Subject: A robotic hand for our rental fleet

We rent robot arms to universities, trade fairs and film crews, and more and more of them ask for a hand. We need a five-finger robotic hand, a right one, that handles things made for people. We would take 150 a year.

Each digit needs three separately driven motions, fifteen axes in all. The fingers must bend at least 80° at the base and 90° at the middle joint, spread at least 10° to either side, and close from flat to a fist in half a second. The thumb must meet the tips of the index and middle fingers. Any one digit, stretched out, must hold 0.15 kg at its tip, and thumb and index finger must hold the same in a pinch.

The middle fingertip may be at most 255 mm from the arm's face. The palm may be 110 mm wide and 55 mm thick, thumb aside, and a finger 21 mm wide. Our arms carry little, so 900 g is the limit. They have an ISO 9409-1-31.5-4-M5 flange and supply 24 V, up to 6.5 A, which the stop button cuts, with an RS485 pair. The hand may draw 40 W with all axes running.

Renters are not gentle. A 25 N knock on any fingertip, or 100 N against the palm, must break nothing. After a power cut the hand must know its pose without moving. People touch it, so its skin stays below 60 °C in a 25 °C room. Use is indoors and dry. Our returns bench must be able to exchange a finger with hand tools and no soldering.

You are a precision machine shop that assembles by hand. You have no machine for cutting bevel gears, and there will be no mould tools for large pieces.

# The design

**What the load asks of each joint**

The hand weighs little and lifts little, so lever arms decide the drives. 0.15 kg is 1.47 N. I take human proportions: 49.5 mm from a finger's base pivot to its middle pivot and 45 mm on to the tip, so 94.5 mm of reach. The load asks 1.47 × 0.0945 = 0.14 N m at the base. The finger's own 50 g or so adds about 0.02, which makes 0.16 N m. The middle joint needs 1.47 × 0.045 = 0.07 N m. The thumb's opposition axis lies 23 mm behind its base pivot, so a stretched thumb reaches 110 mm and asks about 0.20 N m with its own weight.

A knock is far worse: 25 N × 0.0945 m = 2.4 N m. No drive that fits will hold that. The drives have to give way until metal meets metal.

**Where fifteen motors go**

Motors in a forearm, pulling tendons, would leave the fingers slim. But the returns bench would have to thread and tension them again with every exchanged finger, and the drives would take up length below a palm that has room for them. Motors lying across the joints fail too, because 43 mm doesn't go across a 21 mm finger. So ten drives go in the palm, nine of them upright and the thumb's base drive lying in a carrier that swings with the thumb. Only the five for the tips ride in the digits.

The palm's drive is a bought module, 15 mm across: three-stage 166:1 planetary gearbox, flat brushless motor, absolute encoder and RS485 driver. It gives 0.15 N m lasting, 0.35 N m for two seconds, and 288°/s.

**Two motors on two axes**

One module for bending and one for spreading is the simple layout. Through a bevel pair at 0.9 it gives 0.135 N m, and the base needs 0.16. So I let both modules work on both axes. They stand one behind the other under the finger, 15.5 mm from axis to axis, and each turns a side gear of a mitre differential. The side gears run on a cross shaft, which is the spread axis, and both mesh with a gear keyed to the finger. Turned against each other they bend the finger; turned together they spread it. That gives 0.15 × 1.7 = 0.255 N m. If the hand is tilted so that the load falls equally on both axes, the two torques add up to 0.16 × √2 = 0.23 N m, still inside.

The thumb's opposition axis needs 0.20 N m, so a 1:1 pair fails there as well. A 16:32 spur pair gives 0.15 × 2 × 0.93 = 0.279 N m. The thumb's base module runs its motor harder, at 0.218 N m and 198°/s. Through a mitre pair that leaves 0.196 N m, against about 0.15 needed.

**The drive in the finger**

The palm's module is too long for a digit. Its gear apex lies 13 mm before the flange and its body 36 mm behind, so its tail would end 49 mm from the middle pivot, on top of the base pivot. An N20 gearmotor, 12 × 10 × 24 mm and 380:1, ends at about 36 mm with its board. With a 14:21 bevel pair it gives 0.10 × 1.5 × 0.9 = 0.135 N m, or 3.0 N at the tip. A 1:1 pair would give only 2.0 N, and the tips would become the weakest link of a pinch. At full speed and rated torque the motor wants 12 × (72/85 + 0.10/0.49) = 12.6 V, slightly over its nominal 12 V. The tip board pulses it from the 24 V.

**Gears, hinges and stops**

The mitre gears are module 0.5 with 14 teeth. I estimate 980 MPa on the flanks at rated torque (1190 at the thumb's base) and 1500 MPa at the peak, so they must be case-hardened. We can't cut bevel teeth, and each hand takes 32 bevel gears, 4,800 a year. That justifies small tools: they are metal injection moulded, and their bores are finished afterwards. The spur pair is 42CrMo4, turned and hobbed.

Hinges are ground steel pins, 3 mm thick and at the base stepped to 4 mm, in flanged bronze bushes of 6 mm outside diameter. Ball bearings of that size would suffer from the knocks. Carriers, tip brackets and knuckles are milled from 7075. A finger's carrier is a spine behind the gearmotor with a fork at each end, and the spine is thinnest at the pocket for the tip board's plug. There the knock brings 25 N × 79 mm = 2.0 N m. The pocket's floor alone, 12 mm wide and 1.9 mm thick, has 7.2 mm³ of section modulus, so about 275 MPa even without the ribs beside it, against roughly 500 for 7075-T6.

The thumb's swing needs its own metal stop, because the printed palm cover is the next thing it would hit. A lug on the swing carrier meets the end face of the bracket's upper jaw. The knock is 25 N × 110 mm = 2.75 N m, and the jaw's corner is 6 mm from the axis, so about 460 N or more. The lug bears on about 1.6 × 2 mm, on average 5.2 mm from the axis, which makes 165 MPa. That is a load for milled 7075. With upper corners of 10.5 mm radius and a top edge 1 mm lower, the cover's opening would touch a raised thumb about 1° before the lug meets the jaw. So the corners have a radius of 7 mm, and the rim stays about half a millimetre clear.

A curled tip needs a metal stop too, or it would end on printed parts at about 102°. The tip bracket has a tail under its pivot, with a flat on each cheek that meets the carrier's lugs at 98°. I end the joint's range at 95°, because a range of 100° would leave only 2° for the stop. The knock is 25 N × 45 mm = 1.1 N m, and the flats lie about 2.75 mm from the pivot's height, so about 410 N on 4 mm², or 100 MPa.

**Frame, skin and wrist**

One milled 6061 frame carries the fingers, the thumb's bracket and the main board. It is 10.5 mm deep overall and thins to 2.5 mm behind the modules. I keep it solid instead of opening windows, because it also leads heat to the arm. It is screwed to the upright of a wrist plate with four M3 screws and a dowel. The frame's foot stands over the rear flange screws. So to mount the hand, the palm cover and the four M3 screws come off, the plate is bolted to the arm, and the hand is set back on it.

The covers have curved shapes. At 150 sets without large moulds they are printed in PA12 and painted, with 1.8 mm walls on the palm and 1 mm on the digits. The fingertips get soft-touch paint with a friction of 0.6.

**One lead to each digit**

Separate wires for the tip's motor and sensor would have to pass a knuckle that moves in two directions. Instead a four-core lead, with 24 V and the joint bus, loops through the digit's two modules and ends at the tip board. Past a finger's knuckle only this 1.5 mm lead remains. It slides in a 1.7 mm groove of a printed guide, and a bow beside the modules pays out what a fist takes. At the peak a branch draws 2 × 0.28 + 0.25 = 0.81 A, and five draw 4.1 A. The arm's cable plugs into a recessed 7 A push-pull socket in the back.

**Building it and opening it**

Each finger is built on the bench with its knuckle and both modules. Frame, socket, board, thumb base and fingers follow in that order, then the back cover and the palm cover, and last the thumb is pinned through its opening. For service the palm cover slides off over the outstretched thumb. With the back cover and a small strap also off, a finger unit comes away after two screws and one plug.

**Check against the brief**

- Axes: met, fifteen.
- Finger travel: met, with 90° at the base, 95° at the middle and 15° to either side. Neighbouring fingers can touch within these ranges, and the controller keeps them apart. As a finger bends, its gearmotor's tail passes the knuckle's front edge by only 0.2 to 0.3 mm, so that gap is checked on every finger as it is built, and the motor's length tolerance has to be agreed with its maker.
- Fist in half a second: 95° / 288°/s = 0.33 s without acceleration; to be tested.
- Thumb to index and middle: met. With the index finger bent 59° and 50°, both tips come about 75 mm in front of the palm's mid-plane. Swung 20° inward, the thumb reaches the middle finger in the same way.
- 0.15 kg on one tip: met by calculation for fingers and thumb.
- Pinch: the thumb's base limits it to 0.196 / 0.078 = 2.5 N. Two faces at friction 0.6 hold 3.0 N, twice the load. Met by calculation, as long as the paint keeps that friction.
- Size: met. Length 230 mm (limit 255), palm 97 mm wide over the thumb's lip (110) and 48 mm thick (55), fingers 18.9 mm over the pins' screw heads (21).
- Mass: 790 g estimated against 900 g, met.
- Flange, voltage, current and RS485: met, with four M5 on 31.5 mm, 24 V, 4.1 A of the 6.5 A at the peak, and the RS485 pair in the host lead.
- 40 W: ten modules at 2.4 W and five gearmotors at 2.64 W make 37 W before the electronics. That is close; to be tested. At the peak all fifteen would take 24 V × 4.1 A = 98 W, so the main board has to hold the whole hand to 40 W by lowering the drives' current limits over the joint bus. That control isn't in the design yet, and the fist has to be timed under its cap.
- 25 N and 100 N: to be tested. The metal stops are sized for the knock, but the gearboxes must let themselves be driven back on the way there. A tip's gearbox that locks would get 1.125 / 1.5 = 0.75 N m, above its 0.49 N m at stall; a drive that locks or breaks needs a slip clutch, which the model lacks. For the 100 N, the palm cover's 1.8 mm wall and its standoffs still have to be calculated. A curled tip and a swinging thumb both meet metal before they reach a printed edge.
- Pose after a power cut: to be tested. The tips' magnets sit on the output shafts, which turn 143° over the joint's range, so their angle is absolute. The palm's modules have absolute encoders too, but the supplier has to confirm that they give the output shaft's angle and not only the motor's. Otherwise each module needs a second encoder on its output.
- Skin below 60 °C: I estimate 50 °C on a digit with everything holding; to be tested.
- Finger exchange: met. Replacing a tip motor inside the finger does need soldering, so the bench swaps whole fingers, and stores the new joint zeros afterwards.

Some weak spots stay open. The palm's module is sized from separate gearheads and motors, and a supplier has still to confirm it. The tip motors have carbon brushes, whose life in rental use is unknown; an endurance run must show it before release, or brushless motors take their place. No bulk capacitor fits on the tip board, so its supply ripples while the motor is pulsed; how much has to be measured at the end of the lead. There are no brakes, so a loaded finger may sag when the power is cut, and what it holds can fall on someone. The renters' instructions must forbid holding anything over people that could hurt them in a fall. I still have to ask the rental firm whether that is enough, or whether the drives need brakes. There are no seals outside the modules, which suits dry rooms only.

design.py (build123d, millimetres) builds the pieces and their assembly, and ends with product, the parts list, where each made piece names the folder of its shop programs. Part 1 of 3:

FILE: design.py
"""In its pieces x runs toward the thumb, y from the palm to the back."""
import math
from collections import defaultdict, namedtuple
from functools import cache

from build123d import *

HEIGHT = 230

# ---------------------------------------------------------------- skeleton
FINGERS = ("index", "middle", "ring", "little")
FINGER_PITCH, INDEX_X, KNUCKLE_Y = 22, 27, 1
KNUCKLE_Z = (131.5, 135.5, 129, 123)
KNUCKLES = [(INDEX_X - k * FINGER_PITCH, KNUCKLE_Y, z) for k, z in enumerate(KNUCKLE_Z)]
MIDDLE_Y, MIDDLE_Z = 3.5, 49.5  # a digit's second pivot, in its proximal segment
TIP_LENGTH = 45
THUMB_AXIS = (27.5, -9, 66)  # the opposition axis, at the height of the thumb's base pivot
THUMB_REACH = 23  # from the opposition axis to the base pivot
THUMB_PIVOT = (10, 7)  # y, z of the base pivot in the thumb's proximal segment
POSE = {"index": (0, 5, 14), "middle": (-3, 15, 5), "ring": (-6, 21, 5), "little": (-7, 26, 7), "thumb": (24, 31, 30)}
SPREAD_RANGE, BASE_RANGE, MIDDLE_RANGE = (-15, 15), (0, 90), (0, 95)
OPPOSITION_RANGE, THUMB_BASE_RANGE, THUMB_TIP_RANGE = (-25, 65), (30, 90), (0, 90)  # the thumb's base counts from upright
KNOCK = 25  # N on each fingertip, against its stops

# ---------------------------------------------------------------- skin of the palm
# z, x0, x1, y0, y1, corner radii (palm side: little finger, thumb; back: thumb, little finger)
PALM_ROWS = [
    (0, -35.5, 34.5, -18.5, 18.5, (13, 13, 15, 14)),
    (9, -35.5, 35, -18.5, 18.5, (13, 13, 15, 14)),
    (18, -37, 37.5, -19, 19, (14, 13.5, 15, 13)),
    (27, -40.5, 40.5, -20.5, 20.5, (14, 13.5, 15, 13)),
    (37, -45, 42.5, -21, 22, (14, 14, 14, 14)),
    (47, -48.5, 43.5, -21.5, 23, (15, 14, 12.5, 14)),
    (59, -50.5, 44.5, -22, 24, (15, 15, 11.5, 13)),
    (73, -51, 44.5, -22, 24, (15, 16, 11, 12)),
    (87, -51, 43.5, -20.5, 24, (14, 15.5, 11, 11)),
    (101, -50.5, 42, -19, 23.5, (13, 15.5, 10, 10)),
    (115, -50.5, 40.5, -18, 23, (12, 15.5, 9.5, 9)),
    (131, -50, 39.5, -17.5, 22.5, (12, 15.5, 9.5, 9)),
]
PALM_CROWN = (1.5, 1, 1.2)  # of the palm, the sides and the back
PALM_WALL = 1.8
SEAM = [(2, -5), (2, 12), (13.5, 50), (13.5, 140)]  # y, z; the covers part beside the back's corner
LAP_LENGTH, LAP_WALL = 1.5, 0.8
BACK_X = -4  # the middle of the shield, its vents and the socket
SHIELD_WIDTH, SHIELD_BOTTOM, SHIELD_R = 60, 60, 17
SHIELD_RAMP = [(21.5, 7.5), (26.5, -2.5)]  # y, and how far the ramp lies outside the shield there
SHIELD_ROWS = [(z, -60, 52, 0, y, (5, 5, 5, 5)) for z, y in ((48, 25.2), (75, 25.6), (102, 24.9), (133, 23))]
VENT_Z, VENT_CIRCLE, VENT_D, VENTS = 71.5, 30, 2, 6
SOCKET_Z, SOCKET_HOLE = 45, 11
LIP_ROWS = [(37, -1, 28, 68), (41.5, -1.5, 25, 62), (44.2, -3, 19, 51), (46.3, -5.5, 11, 33)]  # x, y of the middle, width, height
OPENING_Z, OPENING_REACH, OPENING_R, OPENING_YAW = 70, (17.75, 18.75), (13, 7), 20  # reach and radii, each below and above; a raised thumb clears the rim up to its stops
OPENING_FAN = [(-4, -14, 14), (17, -35, 32.5)]  # out from the opposition axis, left edge, right edge
RIM_X = [-56, -44, -33, -22, -9, 3, 14, 26, 46]
RIM = [(-24, (110, 109.5, 109.5, 114.5, 116, 118.5, 119, 118, 118)), (28, (112.5, 115, 118.5, 122, 126.5, 129, 128.5, 124.5, 124))]  # y, heights
PALM_SCREWS = [(0, 12), (37, 93), (-42, 84.5)]  # x, z
COVER_SCREW, KNUCKLE_SCREW = (-2.5, -14.3), (4.5, -11.5)  # x, z from a knuckle: the pairs along the back's edge
COVER_FLOOR, COVER_BOSS = 1.5, 6.6  # under a screw's head
WRIST_LUGS, WRIST_LUG, WRIST_LUG_Y = [(-24.5, 17), (24.5, 11.5)], 6, 11  # x, z; size; face: the back cover is screwed to the frame from inside

# ---------------------------------------------------------------- skin of the digits
# z, half width, front, side from, side to, back, half width of the front, half width of the back
FINGER_ROWS = [(-6, 9, -7.2, -4.8, 9.5, 17.2, 6.8, 7), (56, 9, -5.2, -2.8, 9.5, 16.4, 6.8, 7)]
THUMB_ROWS = [
    (-7, 10.3, -7.2, -4.8, 9.5, 17.2, 8, 8.2),
    (14, 10.3, -6.6, -4.2, 9.5, 17, 8, 8.2),
    (35, 9.5, -5.9, -3.5, 9.5, 16.7, 7.3, 7.5),
    (56, 9, -5.2, -2.8, 9.5, 16.4, 6.8, 7),
]
TIP_ROWS = [
    (-5, 9, -9, -4.4, 6, 14, 5.6, 7),
    (5, 9, -9.2, -4.5, 5.2, 13, 5.6, 6.8),
    (15, 8.7, -9.2, -4.6, 4, 11.9, 5.4, 6.4),
    (25, 8.2, -8.8, -4.4, 2.8, 10.6, 5.1, 6),
    (35, 7.5, -7.2, -3.5, 1.9, 9.2, 4.7, 5.4),
    (TIP_LENGTH, 6.3, -3.6, -0.7, 2.4, 7.7, 4, 4.6),
]
DIGIT_WALL, DIGIT_BLEND, TIP_BLEND, TIP_ROUND = 1, 2.2, 3.2, 3
# outlines seen from the side: y, z, corner radius; the tops and the tip's count from the second pivot
FINGER_FOOT = [(-8.5, 13, 0), (-4.7, 13, 0), (-4.7, -4.4, 4.5), (4, -4.4, 12), (19.5, -1, 0)]
THUMB_FOOT = [(-8.5, 13, 0), (-5.3, 13, 0), (-5.3, -2.6, 4), (11, -0.6, 10), (19.5, 6.8, 0)]
COVER_TOP = [(14, -11.1, 0), (12.5, -5.3, 0), (9.6, -5.3, 2), (9.6, 5.3, 2.5), (4.4, 5.3, 2.5), (4.4, -7.9, 0), (-6.6, -7.9, 0), (-7.9, -11.4, 0), (-12, -11.4, 0)]
TIP_FOOT = [(-11, -1.9, 0), (4.15, -4.8, 3.9), (4.15, 6.2, 0.8), (10.5, 6.2, 4), (10.5, -4.2, 3), (16, -4.2, 0), (16, -8, 0), (-11, -8, 0)]
TIP_BEVEL = [(11, 37.5, 0), (11, 48, 0), (2.6, 48, 0)]  # the facet at the end of a tip's back
COVER_NOTCH, TIP_NOTCH = (6.5, 9.1), (4.3, 1.7)  # radius, height of the centre
EAR_Y, EAR_Z, EAR_SLOT, EAR_FLOOR = 6.8, (2.5, -1.5), 3.6, 8.3  # the two screws in each ear, from the second pivot
THUMB_COVER_SCREW, THUMB_COVER_SEAT = (-1.5, 2), 10.2
PAD_HALF, PAD_Z, EAR_ROOT_Z = 2.5, (18, 34), 36.5  # pads inside a cover pass the grasp's force to the gearmotor and the spine
TIP_SCREW_Z, TIP_SCREW_SEAT = 26.5, 6.3
HEAD_HOLE, COVER_HOLE, EAR_HOLE = 4.6, 2.6, 2  # for the head and the shank of an M2 screw, and for an M1.6 screw
PRINT_PLAY, TURNING_PLAY, CLAMP_PLAY = 0.2, 0.3, 0.05  # beside a printed face: at rest, in motion, and where a screw draws a thin wall shut

# ---------------------------------------------------------------- joint module and mitre gears
# From the flange back: a 13 mm planetary gearbox of three stages, whose output bearings lie in the nose; a flat 14 mm brushless motor; encoder and driver.
MODULE_D, NOSE_D, NOSE_LENGTH, MODULE_RATIO = 15, 8, 6.8, 166
GEARBOX_LENGTH, FLAT_MOTOR_LENGTH, DRIVER_LENGTH = 17, 12, 7
THUMB_MODULE_LENGTH = GEARBOX_LENGTH + FLAT_MOTOR_LENGTH
MODULE_LENGTH = THUMB_MODULE_LENGTH + DRIVER_LENGTH
POD_OUT, POD_HALF, POD_Z = 13.5, 6.7, (-20, -6)  # the two modules at the thumb's base have encoder and driver in a pod at their side
SHAFT_D, SHAFT_FLAT, SHAFT_SHOULDER, SHAFT_END, SHOULDER_D = 3, 1, 7, 10.6, 5
FLANGE_CIRCLE, FLANGE_HOLES, FLANGE_THREAD = 12.4, 6, 4.6
MODULE_PLUG, PLUG_PROUD, PLUG_BOOT = (5.8, 2.6, 3.5), 1.9, 2  # an angled plug: its lead lies along the module
TAIL_SOCKET_X, TAIL_SOCKET_Y, POD_SOCKET_X, POD_SOCKET_Z = 7.1, (-2.5, 2.5), (8.2, 11.5), -9.6
MODULE_SOCKETS = {"Joint": [Plane((TAIL_SOCKET_X, y, DRIVER_LENGTH / 2 - MODULE_LENGTH), (0, 0, 1), (1, 0, 0)).location for y in TAIL_SOCKET_Y],
                  "Thumb": [Plane((x, -POD_HALF, POD_SOCKET_Z), (0, 0, 1), (0, -1, 0)).location for x in POD_SOCKET_X]}
APEX = 13  # from a module's flange to the apex of its gear pair
MODULE_Y = 7.75  # each module under a finger, from the base pivot
# Case-hardened, and run in molybdenum grease: the flanks see 980 MPa at a module's rated torque (1190 at the thumb's base) and 1500 at its peak.
GEAR_MODULE, TEETH, PRESSURE_ANGLE, BACKLASH = 0.5, 14, 25, 0.06
GEAR_TOE, GEAR_BACK, GEAR_D, TOE_HUB_D, PINION_HUB_D = 2.3, 4.2, 7.7, 4.4, 5.6
SHIM_D, SHIM = 6, 0.2  # DIN 988, under each pinion; picked from 0.1 to 0.3 in steps of 0.05 to set the mesh
KEY_WIDTH, KEY_TO, KEY_PLAY, KEY_ROOT, PILOT_PLAY = 2, 3.8, 0.1, 2.3, 0.01
Rating = namedtuple("Rating", "rated peak speed")  # at the output shaft: N m, N m, degrees a second
MODULE_RATING, THUMB_BASE_RATING = Rating(0.15, 0.35, 288), Rating(0.218, 0.35, 198)  # the thumb's base runs its motor at the full 1.8 mN m
MITRE, SHARED, SPUR = 0.9, 1.7, 0.93  # of a module's torque, with the bushes' friction: one through a bevel pair, two through the differential, one through the spur pair

# ---------------------------------------------------------------- hinges
# Greased bronze bushes.
SEAT_D, BUSH_WIDTH, BUSH_FLANGE = 6, 2, (7.2, 0.6)
BUSH_PRESS, BUSH_BAND = 0.025, 0.006  # the middle and half the width of s7, for an H7 seat (ISO 286)
PRESS, SLIP, RUN, END_PLAY, LEAD_IN, SLOT_PLAY = 0.02, 0.02, 0.04, 0.05, 0.3, 0.1
PIN_D, WIDE_PIN_D, PIN_PLAY, PIN_THREAD = 3, 4, 0.03, 4.6  # the bores; the play comes off the pins
FORK_IN, FORK_OUT, BOSS_R, FORK_PLAY = 5.8, 7.2, 4.1, 0.2
PIN_HALF = FORK_OUT + BUSH_FLANGE[1] + END_PLAY  # the screws seat on the pin's ends, clear of the bushes
THRUST_FACE, THRUST_D = FORK_IN - END_PLAY, 4  # the bosses that run against a bush
CUTTER_R, SMALL_CUTTER_R = 3.2, 1.7  # inside corners

# ---------------------------------------------------------------- drive of a digit's tip
# An N20 metal gearmotor, 380:1, with its shaft cut to length, turns the tip through a bevel pair; a bush in the mount takes the tooth force.
TIP_RATIO, TIP_RATING = 380, Rating(0.1, 0.237, 432)
N20_WIDTH, N20_THICK, N20_GEARBOX, N20_LENGTH, N20_SHAFT = 12, 10, 9, 24, 8.4
N20_PILOT, N20_BOSS, N20_TAG = (4, 0.6), (5, 1), (0.3, 1.2, 1)
N20_HOLE_X, N20_THREAD, WIRE_D = 4.5, 2.1, 0.4  # its two M1.6 holes in front, and its two tags behind
TIP_TEETH, TIP_GEAR_D, TIP_PINION_TOE, TIP_PINION_BACK, TIP_PINION_D = 21, 11, 3.5, 5.7, 7.8
TIP_STAGE, TIP_APEX = TIP_TEETH / TEETH, 10.8  # from the gearmotor's face to the apex
TIP_SHIM_Z = TIP_APEX - TIP_PINION_BACK - SHIM
MOTOR_BUSH, MAGNET = (4, 2), (5, 1)  # outside diameter, length
MOUNT_PLATE, MOUNT_NOSE_R, MOUNT_TOP, MOUNT_EAR_TOP, MOUNT_CHANNEL = 0.8, 2.8, TIP_SHIM_Z - END_PLAY, 6.2, 2.7
MOUNT_SCREWS = [(-4.3, 2.4), (4.3, 2.4)]  # x, z from the gearmotor's face
MOTOR_HEAD_HOLE, MOTOR_SCREW_Z = 3.3, 0.6  # the skirt of a curled tip passes over the plate and these heads
MAGNET_Z, WIRE_Z = 2, -N20_LENGTH - N20_TAG[2] / 2
# The tip board lies on the gearmotor's back, y along the shaft; its neck brings a three-axis Hall sensor beside the ring magnet.
TIP_BOARD_THICK, TIP_BOARD_R, WIRE_HOLE = 0.8, 0.6, 0.6
TIP_BOARD_HALF = [(3, -N20_LENGTH), (3, -25.4), (6, -25.4), (6, -7.7), (4.6, -7.7), (4.6, -0.6), (2.5, -0.6), (2.5, 4.6)]
TIP_BOARD_CORNERS = TIP_BOARD_HALF + [(-x, y) for x, y in reversed(TIP_BOARD_HALF)]
TIP_HEADER_AT, SH_HEADER, SH_TONGUE, SH_GRIP = (1.5, -18), (6, 4.25, 2.9), (5, 3, 1.9), (5, 2, 2.7)  # JST SH, side entry: its mouth, and sizes

# ---------------------------------------------------------------- knuckle
BASE_THICK, BASE_HALF, BASE_BACK = 3, 7.5, 15.5
DECK_FRONT, DECK_TOP, TOWER_FRONT, TOWER_BACK = 8.5, -8, 12.4, 14.4
CABLE_NOTCH = (-5.3, 10.2, 4.4)  # x of its floor, y, width
HIDDEN_SCREW = (-2.5, -10.3)
STOP_RIB, STOP_RIB_HALF, STOP_RIB_TOP = 3, 5.3, -6  # the carrier's bosses meet this rib at 18 degrees of spread
NECK_R, LUG_R, NECK_TOP, COLLAR_R, COLLAR_TOP = 5.85, 2.1, -8.3, 5.4, -6.2
CAP_HALF, CAP_FRONT, CAP_REAR, CAP_TOP, CAP_CHAMFER, CAP_CEILING = 5.2, -12.7, -6.3, 4.3, 0.8, -2.1
CAP_RELIEF = 1.2  # room for the countersink of the neck's screws
GREASE_SCREW = (-8.5, 0.2)  # y, z; it plugs the front journal's grease hole, and its tip stays clear of the shaft
HUB_D, HUB_HALF, JOURNAL_D, JOURNAL_END = 5.6, GEAR_TOE - END_PLAY, 2.5, -9.8
JOURNAL_PLAY = 0.06  # the hard anodising in the cap's bore takes 0.025 of it
GEAR_END = MODULE_Y - GEAR_TOE + END_PLAY  # where a side gear stops on its shaft
CROSS_END = TOWER_FRONT - BUSH_FLANGE[1] + BUSH_WIDTH

# ---------------------------------------------------------------- lead guide
# A finger's lead snaps into a groove behind the rear pinion, slides in it, and in a fist lies on a hood over both side gears.
GUIDE_LEAN, GUIDE_AT, GROOVE, GROOVE_MOUTH, LEAD_BEND = 18, (-3.8, 10.7), 1.7, 1.3, 4.5  # the groove's plane leans; x in it, and y
GUIDE_WEB = [(-5.1, DECK_TOP), (-2, DECK_TOP), (-2, -1.5), (2.9, -1.5), (2.9, 2), (1.2, 3.8), (-3.5, 3.8), (-5.9, -3.6), (-5.1, -4.6)]  # x, z
GUIDE_HOOD = [(-4.2, 1), (1.2, 1), (1.2, 5), (-3.9, 5.4), (-4.2, 4.6)]
WEB_BACK, CLIP_TOP, HOOD_UNDER, GUARD_R = 10.8, -2.3, 3.7, GEAR_D / 2 + PRINT_PLAY
GROOVE_PLACE = Rot(0, GUIDE_LEAN, 0) * Pos(*GUIDE_AT)

# ---------------------------------------------------------------- carriers and tip bracket
SPINE_FRONT, SPINE_BACK, SPINE_HALF, SPINE_STEP = 11, 14.5, 6, 11.9
RAIL_FRONT, RAIL_LENGTH = MIDDLE_Y + N20_THICK / 2 + END_PLAY, 7  # the gearbox lies on two rails, in heat-sink paste
LEAD_FLOOR, PLUG_FLOOR, PLUG_POCKET = 11.8, 12.6, (6.8, 12.5)  # in the spine, behind the tip board
BRIDGE_BOTTOM, BRIDGE_TOP = 4.7, 12.3  # the bridge meets the knuckle's tower 3 degrees past straight
FIST_STOP, FIST_STOP_FROM, LEAD_WAY_HALF = 5.7, 9, 3.4  # these two faces meet the knuckle cap 6 degrees past a fist, and 1 at full spread
LUG_FRONT, LUG_BACK, LUG_IN, LUG_TOP = 8, 12.8, 4.8, 5
WING_IN, WING_OUT, WING_R, WING_ROOT = 7.7, 9.3, 2.3, 2.5
THUMB_BRIDGE_BOTTOM, THUMB_ROOT_TOP = 14, 17
TONGUE_FRONT, TONGUE_BACK, TONGUE_END = 14.1, 15.2, 8.2  # the tongue meets the blade's shoulder 3 degrees past the thumb's range
STEM_HALF, STEM_THICK, STEM_FROM, STEM_TOP, SHOULDER_Z = 3.5, 5, 11, 30, 9
HEEL, SLOT_TOP = (4.3, 5), 5.9
CURL_STOP, CURL_FLAT = MIDDLE_RANGE[1] + 3, (1.5, 4)  # at this angle the tip bracket's tail lies flat on the carrier's lugs, between these depths under the pivot
KEY_ANGLE = {"finger": 45, "thumb": 90, "tip": 90}  # from the back toward the tip

# ---------------------------------------------------------------- thumb base
SWING_HALF, SWING_GAP, SWING_TOP, SWING_BOTTOM, SWING_WING, SWING_TAIL = 4.2, 8, 10.5, -12, 5.5, -7.8
PLATE_THICK, BLADE_R, BLADE_SHOULDER, SWING_WING_TOP = 2, 3.7, 1, 5  # the lead to the tip passes over the wing
BLADE_GUSSET = 7  # its length; it ties the blade to the upper arm, which carries the stop lug
EAR_HALF, RAISED_STOP = 9.1, THUMB_BASE_RANGE[0] - 3  # the thumb carrier's wings meet the swing carrier's ears at this angle
SPUR_TEETH, SPUR_ANGLE, SPUR_SHIFT, SPUR_WIDTH = (16, 32), 20, 0.2, 3.5  # the pinion is shifted out, and the wheel in
SWING_PINION_WIDTH = 3  # narrower than the wheel: the swing carrier's tail passes over its teeth
SPUR_DISTANCE, SPUR_HEADING = GEAR_MODULE * sum(SPUR_TEETH) / 2, 135  # where the opposition module stands, from the axis
WHEEL_Z, WHEEL_SPIGOT, WHEEL_SCREWS, WHEEL_DOWEL = SWING_BOTTOM - SPUR_WIDTH, 2.5, [(-2.3, 4.8), (2.3, 4.8)], (0, -5.3)
SHELF_THICK, BRACKET_TOP, WEB_THICK, WEB_HALF = 3, 15.2, 3, 6
SHELF_Z = WHEEL_Z - SHAFT_SHOULDER - SHIM
JAW_PLAY = 0.1  # at each end, as five widths add up between the jaws
JAWS = (WHEEL_Z - BUSH_FLANGE[1] - JAW_PLAY, SWING_TOP + BUSH_FLANGE[1] + JAW_PLAY)  # the bracket's two faces beside the swing carrier's bushes
UPPER_JAW_Z = (JAWS[1] + BRACKET_TOP) / 2
SWING_STOPS = (OPPOSITION_RANGE[0] - 2, OPPOSITION_RANGE[1] + 2)  # the swing carrier's lug meets the end of the upper jaw at these angles
BRACKET_SCREWS = [(-3, -14), (3, -14), (0, UPPER_JAW_Z)]  # x, z from the thumb's axis
DOWELS = {"Swing pin": (4, 12), "Upper swing pin": (4, 8), "Foot dowel": (4, 10), "Flange dowel": (5, 8), "Wheel dowel": (2.5, 6)}
SWING_PIN_IN, SET_SCREW_Z = {"Swing pin": 2.5, "Upper swing pin": 3.1}, (-19, UPPER_JAW_Z)  # how far each swing pin stands out of its jaw, and where its set screw bears

# ---------------------------------------------------------------- frame, wrist and board
BOSS_Y, NECK_Y, RIB_Y, EAR_BACK_Y, FOOT_BACK_Y, FRAME_BACK_Y = 8.5, 9.5, 13, 16.5, 15.5, 19
WEB_Y = KNUCKLE_Y + BASE_BACK
WRIST_THICK, FOOT_HALF, FOOT_TOP, NECK_Z, RELIEF_Z = 5, 21, 22.5, 36, 42
UPRIGHT_Y, UPRIGHT_TOP, PLINTH_Y, PLINTH_TOP = 1.5, 20, -4, 8  # the frame's foot is screwed to the back of this upright, and stands on the plate
FOOT_SCREWS, FOOT_DOWEL_Z, FOOT_DOWEL_IN = [(-18, 14), (-4.8, 14), (4.8, 14), (18, 11)], 7.7, 5
UPRIGHT_STEP = (11, 13.8)  # x, z: the upright gives way to the opposition module
FRAME_RIGHT = [(FOOT_HALF, 8), (27.5, 8), (27.5, 35), (33, 45), (33, 89.5), (39.3, 89.5), (39.3, 96), (34, 96)]
FRAME_LEFT = [(-44.2, 81), (-34, 68), (-32, 25), (-27.5, 21), (-27.5, 13.5), (-FOOT_HALF, 13.5)]
CHANNEL_HALF, CHANNEL_DROP = 6.4, APEX + MODULE_LENGTH + 1.5
FRAME_BOSS_D, FRAME_EAR_X, EAR_STEP_X, FRAME_EAR_Z = 4.4, 34.8, 35.8, (FRAME_RIGHT[-3][1], FRAME_RIGHT[-2][1])
STANDOFFS = [*PALM_SCREWS[:2], (-28.7, PALM_SCREWS[2][1])]  # the third stands between two fingers' modules, and a strap reaches from it to the cover's screw
STANDOFF_NAMES = ("Short standoff, thread lock", "Long standoff, thread lock", "Strap standoff, thread lock")
STANDOFF_SEATS, STANDOFF_END = (UPRIGHT_Y, BOSS_Y, BOSS_Y), (-14.5, -9.5, -14.5)  # y at both ends of each standoff behind the palm cover
STRAP_THICK, STRAP_ENDS, STRAP_REACH = 1.5, (3.5, 2.5), STANDOFFS[2][0] - PALM_SCREWS[2][0]
STRAP_PLACE = Pos(STANDOFFS[2][0], STANDOFF_END[2], STANDOFFS[2][1]) * Rot(90, 0, 0)
# The tool side of ISO 9409-1-31.5-4-M5. With the palm cover off and the foot screws out, the plate alone is bolted to the arm by four M5x12 from above.
ISO_CIRCLE, ISO_THREAD, ISO_PILOT, ISO_PILOT_LENGTH = 31.5, 5, 20, 2.5
ISO_SCREWS_AT, ISO_HEAD = 45, (9.4, 5.6)  # the first screw's angle from the pin; the room for a head
SOCKET_THREAD, SOCKET_PITCH, SOCKET_FLATS, SOCKET_FLANGE, SOCKET_BACK = 9, 0.6, 8.2, (10, 1.2), (8, 17)  # push-pull socket, size 0B; lengths of thread and body
SOCKET_NUT, SOCKET_POCKET = (11, 2), 20  # the pocket takes a box spanner
BOARD_AT, BOARD_SIZE, BOARD_THICK, BOARD_R = (-10, 52), (42, 54), 1.6, 2
BOARD_HOLES = [(x, y) for x in (-18, 18) for y in (-24, 24)]
BOARD_SCREW_HOLE, LEAD_HOLE_AT, LEAD_WINDOW, LEAD_WINDOW_R = 2.2, (7, -7), (11, 10.4), 1.5  # the host socket stands through the window
DIGIT_HEADERS = {"index": (10.5, 20), "middle": (3.5, 20), "ring": (-3.5, 20), "little": (-10.5, 20), "thumb": (16.5, -9)}
HOST_HEADER = (-15.5, -8)
Header = namedtuple("Header", "pins pitch length width height offset hole")
PH, XH = Header(4, 2, 9.9, 4.5, 6, 0.55, 0.75), Header(6, 2.5, 17.4, 5.75, 7, 0.5, 0.95)  # JST PH and XH
HEADER_WALL, HEADER_FLOOR, PLUG_CAP = 0.5, 1.5, 2
LEAD_D, HOST_LEAD_D, LOOP_R, RISER_X = 1.5, 2.8, 6.5, -7.9  # a finger's lead rises beside its rear module
LOOP_X, LOOP_Z = -8.6, -27.5  # from a knuckle: there it bows forward; the bow pays out 15 mm, of which a fist takes 14

# ---------------------------------------------------------------- screws and holes
PITCH = {1.6: 0.35, 2: 0.4, 3: 0.5, SOCKET_THREAD: SOCKET_PITCH}
CLEAR = {1.6: 1.8, 2: 2.2, 3: 3.4, 5: 5.5}
HEADS = {("cap", 1.6): (3, 1.6), ("cap", 2): (3.8, 2), ("cap", 3): (5.5, 3), ("pan", 2): (4, 1.6), ("sunk", 1.6): (3, 0.96), ("sunk", 2): (3.8, 1.2),
         ("wafer", 1.6): (3.2, 0.5), ("wafer", 2): (4, 0.6), ("wide wafer", 1.6): (4, 0.5)}
DRILL_POINT = 140
STANDOFF_HEX, STANDOFF_STUD, STANDOFF_THREAD, INSERT_D, INSERT_LENGTH, SET_SCREW = 3, 4, 5, 3, 3, 3
# A hole from "at" along "way". Kinds: drill, flat (flat floor), ream, blind ream, bore, tap (blind), tap through, sink (a countersink only).
Bore = namedtuple("Bore", "at way d depth kind sink", defaults=("drill", 0))
X, Y, Z = Vector(1, 0, 0), Vector(0, 1, 0), Vector(0, 0, 1)


def polar(radius, angle, centre=(0, 0)):
    return (centre[0] + radius * math.cos(math.radians(angle)), centre[1] + radius * math.sin(math.radians(angle)))


def tangent(centre, radius, point, side):
    """Where a line from the point touches the circle; side 1 lies anticlockwise from the point."""
    dx, dy = point[0] - centre[0], point[1] - centre[1]
    return polar(radius, math.degrees(math.atan2(dy, dx) + side * math.acos(radius / math.hypot(dx, dy))), centre)


def flange_holes(angles, centre=(0, 0)):
    return [polar(FLANGE_CIRCLE / 2, angle, centre) for angle in angles]


def sunk(at, way, d, depth):
    """A clearance hole for a countersunk screw."""
    return Bore(at, way, CLEAR[d], depth, "drill", HEADS["sunk", d][0])


def bush_seats(y, z):
    """Two seats in line through a fork."""
    mouth = SEAT_D + 2 * LEAD_IN
    return [Bore((FORK_OUT, y, z), -X, SEAT_D, 2 * FORK_OUT, "ream", mouth), Bore((-FORK_OUT, y, z), X, SEAT_D, 0, "sink", mouth)]


FRONT_SCREWS, REAR_SCREWS = flange_holes((30, 150), (0, -MODULE_Y)), flange_holes((210, 330), (0, MODULE_Y))
SPUR_AT = polar(SPUR_DISTANCE, SPUR_HEADING)
SWING_SCREWS, SHELF_SCREWS = flange_holes((30, 150, 210, 330)), flange_holes((90, 150, 210, 270), SPUR_AT)
ISO_SCREWS = [polar(ISO_CIRCLE / 2, ISO_SCREWS_AT + 90 * k) for k in range(4)]
BASE_TOP, PLATE_Z, SWING_FLANGE = BASE_THICK - APEX, MIDDLE_Z - TIP_APEX, THUMB_REACH - APEX
BRACKET_BACK = WEB_Y - THUMB_AXIS[1]
MOUNT_BAR, MOUNT_BACK = LUG_FRONT - MIDDLE_Y, SPINE_FRONT - MIDDLE_Y

KNUCKLE_BASE_HOLES = [
    *[Bore((0, y, -APEX), Z, NOSE_D, DECK_TOP + APEX, "ream", NOSE_D + 2 * LEAD_IN) for y in (-MODULE_Y, MODULE_Y)],
    *[Bore((*p, BASE_TOP), -Z, CLEAR[1.6], BASE_THICK) for p in FRONT_SCREWS],
    *[sunk((*p, BASE_TOP), -Z, 1.6, BASE_THICK) for p in REAR_SCREWS],
    Bore((0, TOWER_BACK, 0), -Y, SEAT_D, TOWER_BACK - TOWER_FRONT, "ream"),
    *[Bore((x, BASE_BACK, z), -Y, 2, 3.1, "tap") for x, z in (KNUCKLE_SCREW, HIDDEN_SCREW)],
]
KNUCKLE_CAP_HOLES = [
    Bore((0, -MODULE_Y, BASE_TOP), Z, NOSE_D, CAP_CEILING - BASE_TOP, "bore", NOSE_D + 2 * LEAD_IN),
    *[sunk((*p, NECK_TOP), -Z, 1.6, NECK_TOP - BASE_TOP) for p in FRONT_SCREWS],
    Bore((0, -GEAR_END, 0), -Y, JOURNAL_D, -JOURNAL_END - GEAR_END + 0.4, "blind ream", JOURNAL_D + 2 * LEAD_IN),
    Bore((CAP_HALF, *GREASE_SCREW), -X, HEADS["cap", 1.6][0] + 0.2, HEADS["cap", 1.6][1], "flat"),
    Bore((CAP_HALF - HEADS["cap", 1.6][1], *GREASE_SCREW), -X, 1.6, CAP_HALF - HEADS["cap", 1.6][1] - 0.5, "tap through"),
]
CARRIER_HEAD_HOLES = [
    *bush_seats(MIDDLE_Y, MIDDLE_Z),
    *[Bore((side * FORK_OUT, MIDDLE_Y + EAR_Y, MIDDLE_Z + z), -side * X, 1.6, FORK_OUT - LUG_IN, "tap through") for side in (1, -1) for z in EAR_Z],
    *[sunk((x, SPINE_BACK, PLATE_Z + z), -Y, 1.6, SPINE_BACK - SPINE_FRONT) for x, z in MOUNT_SCREWS],
]
MOUNT_HOLES = [
    Bore((0, 0, MOUNT_TOP), -Z, MOTOR_BUSH[0], MOUNT_TOP, "ream", MOTOR_BUSH[0] + LEAD_IN),
    Bore((0, 0, 0), Z, N20_PILOT[0], 0, "sink", N20_PILOT[0] + LEAD_IN),
    *[Bore((side * N20_HOLE_X, 0, MOUNT_PLATE), -Z, MOTOR_HEAD_HOLE, MOUNT_PLATE - MOTOR_SCREW_Z, "flat") for side in (1, -1)],
    *[Bore((side * N20_HOLE_X, 0, MOTOR_SCREW_Z), -Z, CLEAR[1.6], MOTOR_SCREW_Z) for side in (1, -1)],
    *[Bore((x, MOUNT_BACK, z), -Y, 1.6, MOUNT_BACK - MOUNT_BAR + 0.5, "tap through") for x, z in MOUNT_SCREWS],
]
STRAP_HOLES = [sunk((0, 0, STRAP_THICK), -Z, 2, STRAP_THICK), Bore((-STRAP_REACH, 0, STRAP_THICK), -Z, 1.6, STRAP_THICK, "tap through")]
FINGER_CARRIER_HOLES = CARRIER_HEAD_HOLES + bush_seats(0, 0)
THUMB_CARRIER_HOLES = CARRIER_HEAD_HOLES + bush_seats(*THUMB_PIVOT) + [
    Bore((side * WING_OUT, *THUMB_COVER_SCREW), -side * X, 1.6, WING_OUT - WING_IN, "tap through") for side in (1, -1)]
TIP_BRACKET_HOLES = [
    Bore((FORK_IN - FORK_PLAY, 0, 0), -X, SEAT_D, FORK_IN - FORK_PLAY - GEAR_BACK, "ream"),
    Bore((-GEAR_BACK, 0, 0), -X, PIN_D, THRUST_FACE - GEAR_BACK, "ream"),
    Bore((STEM_HALF, 0, TIP_SCREW_Z), -X, 2, 2 * STEM_HALF, "tap through"),
]
SWING_HOLES = [
    Bore((-HUB_HALF, THUMB_REACH, 0), X, PIN_D, 2 * HUB_HALF, "ream", PIN_D + LEAD_IN),
    Bore((0, SWING_FLANGE, 0), Y, NOSE_D, APEX - HUB_HALF + 0.15, "bore", NOSE_D + LEAD_IN),
    *[sunk((x, SWING_FLANGE + PLATE_THICK, z), -Y, 1.6, PLATE_THICK) for x, z in SWING_SCREWS],
    Bore((0, 0, SWING_BOTTOM), Z, SEAT_D, -SWING_BOTTOM - SWING_GAP, "ream", SEAT_D + 2 * LEAD_IN),
    Bore((0, 0, SWING_GAP), Z, SEAT_D, SWING_TOP - SWING_GAP, "ream"),  # the bush brings its own lead-in
    Bore((*WHEEL_DOWEL, SWING_BOTTOM), Z, DOWELS["Wheel dowel"][0] - PRESS, -SWING_BOTTOM - SWING_GAP, "ream"),
    *[Bore((*p, SWING_BOTTOM), Z, 1.6, -SWING_BOTTOM - SWING_GAP, "tap through") for p in WHEEL_SCREWS],
]
WHEEL_HOLES = [Bore((*WHEEL_DOWEL, 0), Z, DOWELS["Wheel dowel"][0] + RUN, SPUR_WIDTH, "ream"), *[sunk((*p, 0), Z, 1.6, SPUR_WIDTH) for p in WHEEL_SCREWS]]
THUMB_BRACKET_HOLES = [
    Bore((*SPUR_AT, SHELF_Z), Z, NOSE_D, SHELF_THICK, "ream", NOSE_D + 2 * LEAD_IN),
    Bore((0, 0, SHELF_Z), Z, WIDE_PIN_D + SLIP, JAWS[0] - SHELF_Z, "ream"),
    Bore((0, 0, JAWS[1]), Z, WIDE_PIN_D + SLIP, BRACKET_TOP - JAWS[1], "ream"),
    *[Bore((x, 0, z), -X, 2, x - WIDE_PIN_D / 2 + 0.5, "tap through") for x, z in zip((BOSS_R, WEB_HALF), SET_SCREW_Z)],
    *[Bore((*p, SHELF_Z), Z, CLEAR[1.6], SHELF_THICK) for p in SHELF_SCREWS],
    *[Bore((x, BRACKET_BACK, z), -Y, 2, WEB_THICK, "tap through") for x, z in BRACKET_SCREWS[:2]],
    *[Bore((x, BRACKET_BACK, z), -Y, 2, WEB_THICK + 0.5, "tap") for x, z in BRACKET_SCREWS[2:]],
]
CROSS_HOLES = [Bore((-HUB_HALF, 0, 0), X, PIN_D, 2 * HUB_HALF, "ream", PIN_D + 2 * LEAD_IN)]
PIN_HOLES = [Bore((0, 0, side * PIN_HALF), -side * Z, 2, PIN_THREAD, "tap") for side in (1, -1)]
FRAME_BOSSES = [(BOARD_AT[0] + x, BOARD_AT[1] + y) for x, y in BOARD_HOLES] + STANDOFFS[1:]
FRAME_HOLES = [
    *[Bore((x, BOSS_Y, z), Y, 2, STANDOFF_STUD + 0.6, "tap") for x, z in FRAME_BOSSES if z > RELIEF_Z],
    *[Bore((x, BOSS_Y, z), Y, 2, FOOT_BACK_Y - BOSS_Y, "tap through") for x, z in FRAME_BOSSES if z < RELIEF_Z],
    *[Bore((x + KNUCKLE_SCREW[0], FRAME_BACK_Y, z + KNUCKLE_SCREW[1]), -Y, CLEAR[2], FRAME_BACK_Y - WEB_Y) for x, _, z in KNUCKLES],
    *[sunk((x + HIDDEN_SCREW[0], FRAME_BACK_Y, z + HIDDEN_SCREW[1]), -Y, 2, FRAME_BACK_Y - WEB_Y) for x, _, z in KNUCKLES],
    *[Bore((x + COVER_SCREW[0], FRAME_BACK_Y, z + COVER_SCREW[1]), -Y, 2, FRAME_BACK_Y - WEB_Y, "tap through") for x, _, z in KNUCKLES],
    *[sunk((THUMB_AXIS[0] + x, FRAME_BACK_Y, THUMB_AXIS[2] + z), -Y, 2, FRAME_BACK_Y - WEB_Y) for x, z in BRACKET_SCREWS],
    *[Bore((x, BOSS_Y, z), Y, 3, FOOT_BACK_Y - BOSS_Y, "tap through") for x, z in FOOT_SCREWS],
    *[Bore((x, BOSS_Y, z), Y, CLEAR[2], WRIST_LUG_Y - BOSS_Y) for x, z in WRIST_LUGS],
]
FLANGE_DOWEL_IN = DOWELS["Flange dowel"][1] - ISO_PILOT_LENGTH
WRIST_HOLES = [
    Bore((ISO_CIRCLE / 2, 0, 0), Z, DOWELS["Flange dowel"][0] - PRESS, FLANGE_DOWEL_IN, "blind ream"),
    *[Bore((*at, 0), Z, CLEAR[ISO_THREAD], WRIST_THICK) for at in ISO_SCREWS],
    *[Bore((x, BOSS_Y, z), -Y, CLEAR[3], BOSS_Y - UPRIGHT_Y) for x, z in FOOT_SCREWS],
    Bore((PALM_SCREWS[0][0], BOSS_Y, PALM_SCREWS[0][1]), -Y, 2, BOSS_Y - UPRIGHT_Y, "tap through"),
    Bore((0, BOSS_Y, FOOT_DOWEL_Z), -Y, DOWELS["Foot dowel"][0] - PRESS, FOOT_DOWEL_IN, "blind ream"),
]


def drilled(hole):
    """The drill under a hole: its diameter, and how deep it goes at that diameter."""
    if hole.kind.startswith("tap"):
        return round(hole.d - PITCH[hole.d], 2), hole.depth + 1.6 * PITCH[hole.d] * (hole.kind == "tap")
    if hole.kind.endswith("ream"):
        return round(hole.d - 0.2, 1), hole.depth + 0.55 * (hole.kind == "blind ream")
    return hole.d, hole.depth


def bores(holes):
    """The holes as solids, with their countersinks and drill points."""
    solids = []
    for hole in holes:
        r, (core, deep) = hole.d / 2, drilled(hole)
        cone = (hole.sink - hole.d) / 2 if hole.sink else 0
        line = [(0, 0), (r + cone, 0)] + [(r, cone)] * bool(cone) + [(r, hole.depth)] * (hole.depth > cone)
        if deep > hole.depth:
            line += [(core / 2, hole.depth), (core / 2, deep), (0, deep + core / 2 / math.tan(math.radians(DRILL_POINT / 2)))]
        else:
            line += [(0, line[-1][1])]
        section = Face(Wire.make_polygon([(radius, 0, depth) for radius, depth in line]))
        solids.append(Plane(hole.at, z_dir=hole.way).location * Solid.revolve(section, 360, Axis.Z))
    return solids


def block(x, y, z):
    """A box between the given pairs of faces."""
    return Solid.make_box(*(abs(b - a) for a, b in (x, y, z)), Plane((min(x), min(y), min(z))))


def outline(points):
    """A face from corners (u, v, radius)."""
    face = Face(Wire.make_polygon([(u, v) for u, v, _ in points]))
    for u, v, radius in points:
        if radius:
            face = face.fillet_2d(radius, [face.vertices().sort_by_distance((u, v, 0))[0]])
    return face if face.normal_at().Z > 0 else -face


# ---------------------------------------------------------------- the covers of the palm
def palm_section(z, x0, x1, y0, y1, radii, inset=0.0):
    """Four crowned sides and four round corners, set in by inset."""
    x0, x1, y0, y1 = x0 + inset, x1 - inset, y0 + inset, y1 - inset
    front, side, back = PALM_CROWN
    corners = [(x0 + side, y0 + front, z), (x1 - side, y0 + front, z), (x1 - side, y1 - back, z), (x0 + side, y1 - back, z)]
    crowns = [((x0 + x1) / 2, y0, z), (x1, (y0 + y1) / 2, z), ((x0 + x1) / 2, y1, z), (x0, (y0 + y1) / 2, z)]
    face = Face(Wire([Edge.make_three_point_arc(corners[k], crowns[k], corners[(k + 1) % 4]) for k in range(4)]))
    for corner, radius in zip(corners, radii):
        face = face.fillet_2d(radius - inset, [face.vertices().sort_by_distance(corner)[0]])
    return face


@cache
def palm_body(inset=0.0):
    past = [-inset / 2] + [0] * (len(PALM_ROWS) - 2) + [inset / 2]
    return Solid.make_loft([palm_section(z + more, *sizes, inset).outer_wire() for (z, *sizes), more in zip(PALM_ROWS, past)])


def shield():
    """The raised field on the back: a ramp all round, under a crowned top."""
    with BuildPart() as field:
        for y, grow in SHIELD_RAMP:
            with BuildSketch(Plane.XZ.offset(-y)):
                with Locations((BACK_X, SHIELD_BOTTOM - grow)):
                    RectangleRounded(SHIELD_WIDTH + 2 * grow, HEIGHT / 2, SHIELD_R + grow, align=(Align.CENTER, Align.MIN))
        loft(ruled=True)
        add(Solid.make_loft([palm_section(*row).outer_wire() for row in SHIELD_ROWS]), mode=Mode.INTERSECT)
    return field.part


def thumb_lip():
    """The swelling of the side wall round the thumb's opening."""
    with BuildPart() as lip:
        for x, y, width, height in LIP_ROWS:
            with BuildSketch(Plane.YZ.offset(x)):
                with Locations((y, OPENING_Z)):
                    Ellipse(width / 2, height / 2, rotation=180)
        loft()
    return lip.part


def thumb_opening():
    """A fan that widens from the opposition axis outward."""
    (down, up), (below, above) = OPENING_REACH, OPENING_R
    with BuildPart() as fan:
        for out, left, right in OPENING_FAN:
            with BuildSketch(Plane(Pos(*THUMB_AXIS[:2], OPENING_Z) * Rot(0, 0, OPENING_YAW) * Plane.XZ.offset(out).location)):
                add(outline([(left, -down, below), (right, -down, below), (right, up, above), (left, up, above)]))
        loft(ruled=True)
    return fan.part

def above_rim():
    """All that lies above the arched knuckle edge."""
    wires = []
    for y, heights in RIM:
        line = [(x, y, z) for x, z in zip(RIM_X, heights)]
        corners = [line[-1], (RIM_X[-1], y, HEIGHT), (RIM_X[0], y, HEIGHT), line[0]]
        wires.append(Wire([Edge.make_spline(line, parameters=RIM_X), *(Edge.make_line(a, b) for a, b in zip(corners, corners[1:]))]))
    return Solid.make_loft(wires, ruled=True)


def past_seam(shift, to):
    """The room from the seam, moved by shift, to the plane y = to."""
    with BuildPart() as room:
        with BuildSketch(Plane.YZ):
            add(outline([(y + shift, z, 0) for y, z in SEAM] + [(to, SEAM[-1][1], 0), (to, SEAM[0][1], 0)]))
        extrude(amount=HEIGHT / 2, both=True)
    return room.part


def strap_corners(play=0.0):
    """Radius, and start, middle and end of the arc, at each end of the strap; the standoff's end lies at the origin."""
    wide, narrow = (radius + play for radius in STRAP_ENDS)
    flank = 90 + math.degrees(math.asin((wide - narrow) / STRAP_REACH))
    return (wide, [polar(wide, a) for a in (-flank, 0, flank)]), (narrow, [polar(narrow, a, (-STRAP_REACH, 0)) for a in (flank, 180, -flank)])


def strap_outline(play=0.0):
    (_, root), (_, end) = strap_corners(play)
    return Face(Wire([Edge.make_three_point_arc(*root), Edge.make_line(root[2], end[0]), Edge.make_three_point_arc(*end), Edge.make_line(end[2], root[0])]))


def make_cover_strap():
    with BuildPart() as strap:
        extrude(strap_outline(), amount=STRAP_THICK, dir=Z)
        add(bores(STRAP_HOLES), mode=Mode.SUBTRACT)
    return strap.part


def make_palm_cover():
    seats = [((x, y, z), -Y) for (x, z), y in zip(PALM_SCREWS[:2], STANDOFF_END)]
    on_strap = STRAP_PLACE * Pos(0, 0, STRAP_THICK)
    strap_seat = (on_strap * Pos(-STRAP_REACH, 0)).position
    with BuildPart() as room:
        add(palm_body(PALM_WALL))
        add(bores([Bore(at, way, COVER_BOSS, 20) for at, way in seats]), mode=Mode.SUBTRACT)
        extrude(on_strap * strap_outline(PALM_WALL / 2), amount=10, dir=-Y, mode=Mode.SUBTRACT)
    with BuildPart() as cover:
        add(palm_body())
        add(thumb_lip())
        add(past_seam(0, 40), mode=Mode.SUBTRACT)
        add(thumb_opening(), mode=Mode.SUBTRACT)
        add(above_rim(), mode=Mode.SUBTRACT)
        add(palm_body(PALM_WALL - LAP_WALL - PRINT_PLAY) & past_seam(-LAP_LENGTH - PRINT_PLAY, 40), mode=Mode.SUBTRACT)
        add(room.part, mode=Mode.SUBTRACT)
        add(bores([Bore(at, way, COVER_HOLE, COVER_FLOOR) for at, way in seats]), mode=Mode.SUBTRACT)
        add(bores([Bore(Vector(at) + way * COVER_FLOOR, way, HEAD_HOLE, 20) for at, way in seats]), mode=Mode.SUBTRACT)
        extrude(on_strap * strap_outline(PRINT_PLAY), amount=2 * STRAP_THICK, dir=Y, mode=Mode.SUBTRACT)
        add(bores([Bore(strap_seat, -Y, EAR_HOLE + PRINT_PLAY, COVER_FLOOR), Bore(strap_seat - Y * COVER_FLOOR, -Y, HEAD_HOLE, 20)]), mode=Mode.SUBTRACT)
        add(bores([Bore(Vector(KNUCKLES[0]) - Y * MODULE_Y, -Z, MODULE_D + 2 * TURNING_PLAY, APEX + MODULE_LENGTH)]), mode=Mode.SUBTRACT)  # a boss gives way to the index finger's front module
    return cover.part


def make_back_cover():
    seats = [(x + COVER_SCREW[0], FRAME_BACK_Y, z + COVER_SCREW[1]) for x, _, z in KNUCKLES]
    half = WRIST_LUG / 2
    with BuildPart() as room:
        add(palm_body(PALM_WALL))
        add(bores([Bore(at, Y, COVER_BOSS, 10) for at in seats]), mode=Mode.SUBTRACT)
        for x, z in WRIST_LUGS:
            add(block((x - math.copysign(half, x), 2 * x), (WRIST_LUG_Y, 30), (z - half, z + half)), mode=Mode.SUBTRACT)
    with BuildPart() as cover:
        add(palm_body())
        add(shield())
        add(past_seam(0, -40), mode=Mode.SUBTRACT)
        add(palm_body(PALM_WALL - LAP_WALL) & past_seam(-LAP_LENGTH, 16))
        add(block((-60, 60), (-30, 30), (-5, 0)), mode=Mode.SUBTRACT)
        add(above_rim(), mode=Mode.SUBTRACT)
        add(room.part, mode=Mode.SUBTRACT)
        with BuildSketch(Plane.XZ.offset(-WEB_Y)):
            with Locations((BACK_X, VENT_Z)):
                with PolarLocations(VENT_CIRCLE / 2, VENTS, start_angle=90):
                    Circle(VENT_D / 2)
            with Locations((BACK_X, SOCKET_Z)):
                Circle(SOCKET_HOLE / 2)
            with Locations(*[(x + KNUCKLE_SCREW[0], z + KNUCKLE_SCREW[1]) for x, _, z in KNUCKLES]):
                Circle(HEAD_HOLE / 2)
            with Locations(*[(x, z) for x, _, z in seats]):
                Circle(COVER_HOLE / 2)
        extrude(amount=-12, mode=Mode.SUBTRACT)
        add(bores([Bore(Vector(at) + Y * COVER_FLOOR, Y, HEAD_HOLE, 10) for at in seats]), mode=Mode.SUBTRACT)
        add(bores([Bore((x, WRIST_LUG_Y, z), Y, INSERT_D, INSERT_LENGTH + 0.5) for x, z in WRIST_LUGS]), mode=Mode.SUBTRACT)
    return cover.part


# ---------------------------------------------------------------- the covers of the digits
def digit_section(z, half, front, side_front, side_back, back, half_front, half_back, blend, wall):
    """The eight-sided outline of a digit at height z, set in by wall."""
    right = [(half_front, front), (half, side_front), (half, side_back), (half_back, back)]
    with BuildSketch(Plane.XY.offset(z)) as section:
        Polygon(*right, *[(-x, y) for x, y in reversed(right)], align=None)
        if wall:
            offset(amount=-wall, kind=Kind.INTERSECTION)
        fillet(section.vertices(), blend - wall)
    return section.sketch.face().outer_wire()


def digit_body(rows, blend, wall=0.0):
    """A digit's outer body, or with wall the room in it, which runs out at the lower end."""
    return Solid.make_loft([digit_section(z - wall / 4 * (k == 0), *sizes, blend, wall) for k, (z, *sizes) in enumerate(rows)])


def arch(radius, z, start):
    """A round-topped notch through a front wall, from the plane y = start forward."""
    with BuildPart() as notch:
        with BuildSketch(Plane.XZ.offset(-start)):
            with Locations((0, z)):
                Circle(radius)
                Rectangle(2 * radius, 2 * radius, align=(Align.CENTER, Align.MAX))
        extrude(amount=10)
    return notch.part


def proximal_cover(rows, foot, pivot):
    """The sleeve over a carrier, with its two ears."""
    ears = [(MIDDLE_Y + EAR_Y, MIDDLE_Z + z) for z in EAR_Z]
    with BuildPart() as side_view:
        with BuildSketch(Plane.YZ):
            add(outline(foot + [(MIDDLE_Y + y, MIDDLE_Z + z, r) for y, z, r in COVER_TOP]))
            with Locations(pivot):
                Circle(HEAD_HOLE / 2, mode=Mode.SUBTRACT)
        extrude(amount=15, both=True)
    with BuildPart() as room:
        add(digit_body(rows, DIGIT_BLEND, DIGIT_WALL))
        for side in (1, -1):
            for play, start in ((CLAMP_PLAY, ears[1][1] - 2.5), (PRINT_PLAY, EAR_ROOT_Z)):  # the ear and its root are thicker
                add(block((side * (FORK_OUT + play), side * 15), (LUG_FRONT - 0.5, 20), (start, 60)), mode=Mode.SUBTRACT)
        for span in ((-20, MIDDLE_Y - N20_THICK / 2 - PRINT_PLAY), (SPINE_BACK + PRINT_PLAY, 20)):
            add(block((-PAD_HALF, PAD_HALF), span, PAD_Z), mode=Mode.SUBTRACT)
    with BuildPart() as cover:
        add(digit_body(rows, DIGIT_BLEND))
        add(side_view.part, mode=Mode.INTERSECT)
        add(room.part, mode=Mode.SUBTRACT)
        add(arch(*COVER_NOTCH, foot[1][0] + 0.4) & block((-9, 9), (-20, 0), (foot[1][1] - 1, 30)), mode=Mode.SUBTRACT)
        for side in (1, -1):
            with BuildSketch(Plane.YZ.offset(side * EAR_FLOOR)):
                with Locations((ears[0][0], (ears[0][1] + ears[1][1]) / 2)):
                    SlotCenterToCenter(EAR_Z[0] - EAR_Z[1], EAR_SLOT, rotation=90)
            extrude(amount=side * 3, mode=Mode.SUBTRACT)
            add(bores([Bore((side * EAR_FLOOR, *at), -side * X, EAR_HOLE, 2) for at in ears]), mode=Mode.SUBTRACT)
    return cover.part


def make_finger_cover():
    return proximal_cover(FINGER_ROWS, FINGER_FOOT, (0, 0))


def make_thumb_cover():
    with BuildPart() as cover:
        add(proximal_cover(THUMB_ROWS, THUMB_FOOT, THUMB_PIVOT))
        inside = WING_OUT + CLAMP_PLAY
        add(block((-inside, inside), (THUMB_COVER_SCREW[0] - WING_R - PRINT_PLAY, THUMB_PIVOT[0]), (-10, BRIDGE_TOP + TURNING_PLAY)), mode=Mode.SUBTRACT)
        for side in (1, -1):
            seat = (side * THUMB_COVER_SEAT, *THUMB_COVER_SCREW)
            add(bores([Bore(seat, side * X, HEAD_HOLE, 2), Bore(seat, -side * X, EAR_HOLE, 2)]), mode=Mode.SUBTRACT)
    return cover.part


@cache
def make_fingertip():
    with BuildPart() as tip:
        add(digit_body(TIP_ROWS, TIP_BLEND))
        fillet(tip.faces().sort_by(Axis.Z)[-1].edges(), TIP_ROUND)
        with BuildSketch(Plane.YZ):
            add(outline(TIP_FOOT))
            add(outline(TIP_BEVEL))
            Circle(HEAD_HOLE / 2)
        extrude(amount=15, both=True, mode=Mode.SUBTRACT)
        add(digit_body(TIP_ROWS[:3], TIP_BLEND, DIGIT_WALL) & block((-15, 15), (-15, 20), (-10, STEM_FROM)), mode=Mode.SUBTRACT)
        add(arch(*TIP_NOTCH, -BOSS_R), mode=Mode.SUBTRACT)
        with BuildSketch(Plane.YZ):  # room beside the bushes' flanges
            Circle(BUSH_FLANGE[0] / 2 + TURNING_PLAY)
        extrude(amount=FORK_OUT + BUSH_FLANGE[1] + TURNING_PLAY, both=True, mode=Mode.SUBTRACT)
        with BuildSketch(Plane.XY):  # the socket in which the bracket's stem is bonded
            Rectangle(2 * (STEM_HALF + PRINT_PLAY), STEM_THICK + 2 * PRINT_PLAY)
        extrude(amount=STEM_TOP + PRINT_PLAY, mode=Mode.SUBTRACT)
    return tip.part


def make_thumb_tip():
    seat = (-TIP_SCREW_SEAT, 0, TIP_SCREW_Z)
    with BuildPart() as tip:
        add(make_fingertip())
        add(bores([Bore(seat, -X, HEAD_HOLE + 0.2, 5), Bore(seat, X, COVER_HOLE, TIP_SCREW_SEAT)]), mode=Mode.SUBTRACT)
    return tip.part


# ---------------------------------------------------------------- bevel gears: apex at the origin, a tooth toward +x
def tooth_outline(z, teeth, mate):
    """Spherical involute teeth with round roots, for a mate at right angles, cut by the plane at z."""
    pitch, distance = math.atan2(teeth, mate), GEAR_MODULE * math.hypot(teeth, mate) / 2
    base = math.asin(math.sin(pitch) * math.cos(math.radians(PRESSURE_ANGLE)))
    tip, foot, root = (pitch + math.atan(height * GEAR_MODULE / distance) for height in (1, -1, -1.25))

    def involute(cone):
        return math.acos(min(math.cos(cone) / math.cos(base), 1)) / math.sin(base) - math.acos(min(math.tan(base) / math.tan(cone), 1))

    def point(cone, side, tooth):
        half = math.pi / 2 / teeth - BACKLASH / 2 / GEAR_MODULE / teeth + involute(pitch) - involute(max(cone, base))
        return (*polar(z * math.tan(cone), 360 * tooth / teeth + side * math.degrees(half)), z)

    cones = [foot, (foot + pitch) / 2, pitch, (pitch + tip) / 2, tip]
    edges = []
    for k in range(teeth):
        edges += [Edge.make_spline([point(c, -1, k) for c in cones]), Edge.make_line(point(tip, -1, k), point(tip, 1, k)),
                  Edge.make_spline([point(c, 1, k) for c in reversed(cones)]), Edge.make_three_point_arc(point(foot, 1, k), point(root, 0, k + 0.5), point(foot, -1, k + 1))]
    return Wire(edges)


@cache
def toothed_cone(back, toe=GEAR_TOE, d=GEAR_D, teeth=TEETH, mate=TEETH):
    with BuildPart() as gear:
        add(Solid.make_loft([tooth_outline(z, teeth, mate) for z in (toe, back)], ruled=True))
        Cylinder(d / 2, 20, rotation=(0, 0, 180 / teeth), mode=Mode.INTERSECT)
        with BuildSketch(Plane.XY.offset(GEAR_TOE)):
            Circle(TOE_HUB_D / 2)
        extrude(amount=back - GEAR_TOE)
    return gear.part


def flatted_bore(stock=0.0):
    """For a module's shaft, its flat toward +x; stock is left for the broach."""
    with BuildSketch() as bore:
        Circle(SHAFT_D / 2 - stock)
        with Locations((SHAFT_FLAT + SLIP - stock, 0)):
            Rectangle(SHAFT_D, SHAFT_D, align=(Align.MIN, Align.CENTER), mode=Mode.SUBTRACT)
    return bore.sketch


def make_pinion(stock=0.0):
    with BuildPart() as gear:
        add(toothed_cone(GEAR_BACK))
        with BuildSketch(Plane.XY.offset(GEAR_BACK)):
            Circle(PINION_HUB_D / 2)
        extrude(amount=APEX - SHAFT_SHOULDER - SHIM - GEAR_BACK)
        extrude(flatted_bore(stock), amount=APEX, mode=Mode.SUBTRACT)
    return gear.part


def make_tip_pinion(stock=0.0):
    with BuildPart() as gear:
        add(toothed_cone(TIP_PINION_BACK, TIP_PINION_TOE, TIP_PINION_D, mate=TIP_TEETH))
        extrude(flatted_bore(stock), amount=TIP_APEX, mode=Mode.SUBTRACT)
    return gear.part


def make_side_gear(bore=PIN_D):
    with BuildPart() as gear:
        add(toothed_cone(MODULE_Y / 2))
        mirror(about=Plane.XY.offset(MODULE_Y / 2))
        Cylinder(bore / 2, 2 * APEX, mode=Mode.SUBTRACT)
    return gear.part


def make_hinge_gear(stock=0.0, d=GEAR_D, teeth=TEETH):
    """Its pilot has less play in the seat than its bore has on the pin; stock is left on both for finishing."""
    with BuildPart() as gear:
        add(toothed_cone(GEAR_BACK, d=d, teeth=teeth))
        with BuildSketch(Plane.XY.offset(GEAR_BACK)):
            Circle(SEAT_D / 2 - PILOT_PLAY + stock)
            with Locations((KEY_ROOT, 0)):
                Rectangle(SEAT_D, SEAT_D, align=(Align.MIN, Align.CENTER), mode=Mode.SUBTRACT)
            Rectangle(KEY_TO - KEY_PLAY, KEY_WIDTH - RUN, align=(Align.MIN, Align.CENTER))
        extrude(amount=FORK_IN - FORK_PLAY - GEAR_BACK)
        with BuildSketch(Plane.XY.offset(GEAR_BACK)):
            Circle(THRUST_D / 2)
        extrude(amount=THRUST_FACE - GEAR_BACK)
        Cylinder((PIN_D + SLIP) / 2 - stock, 2 * APEX, mode=Mode.SUBTRACT)
    return gear.part


def make_tip_gear(stock=0.0):
    return make_hinge_gear(stock, TIP_GEAR_D, TIP_TEETH)
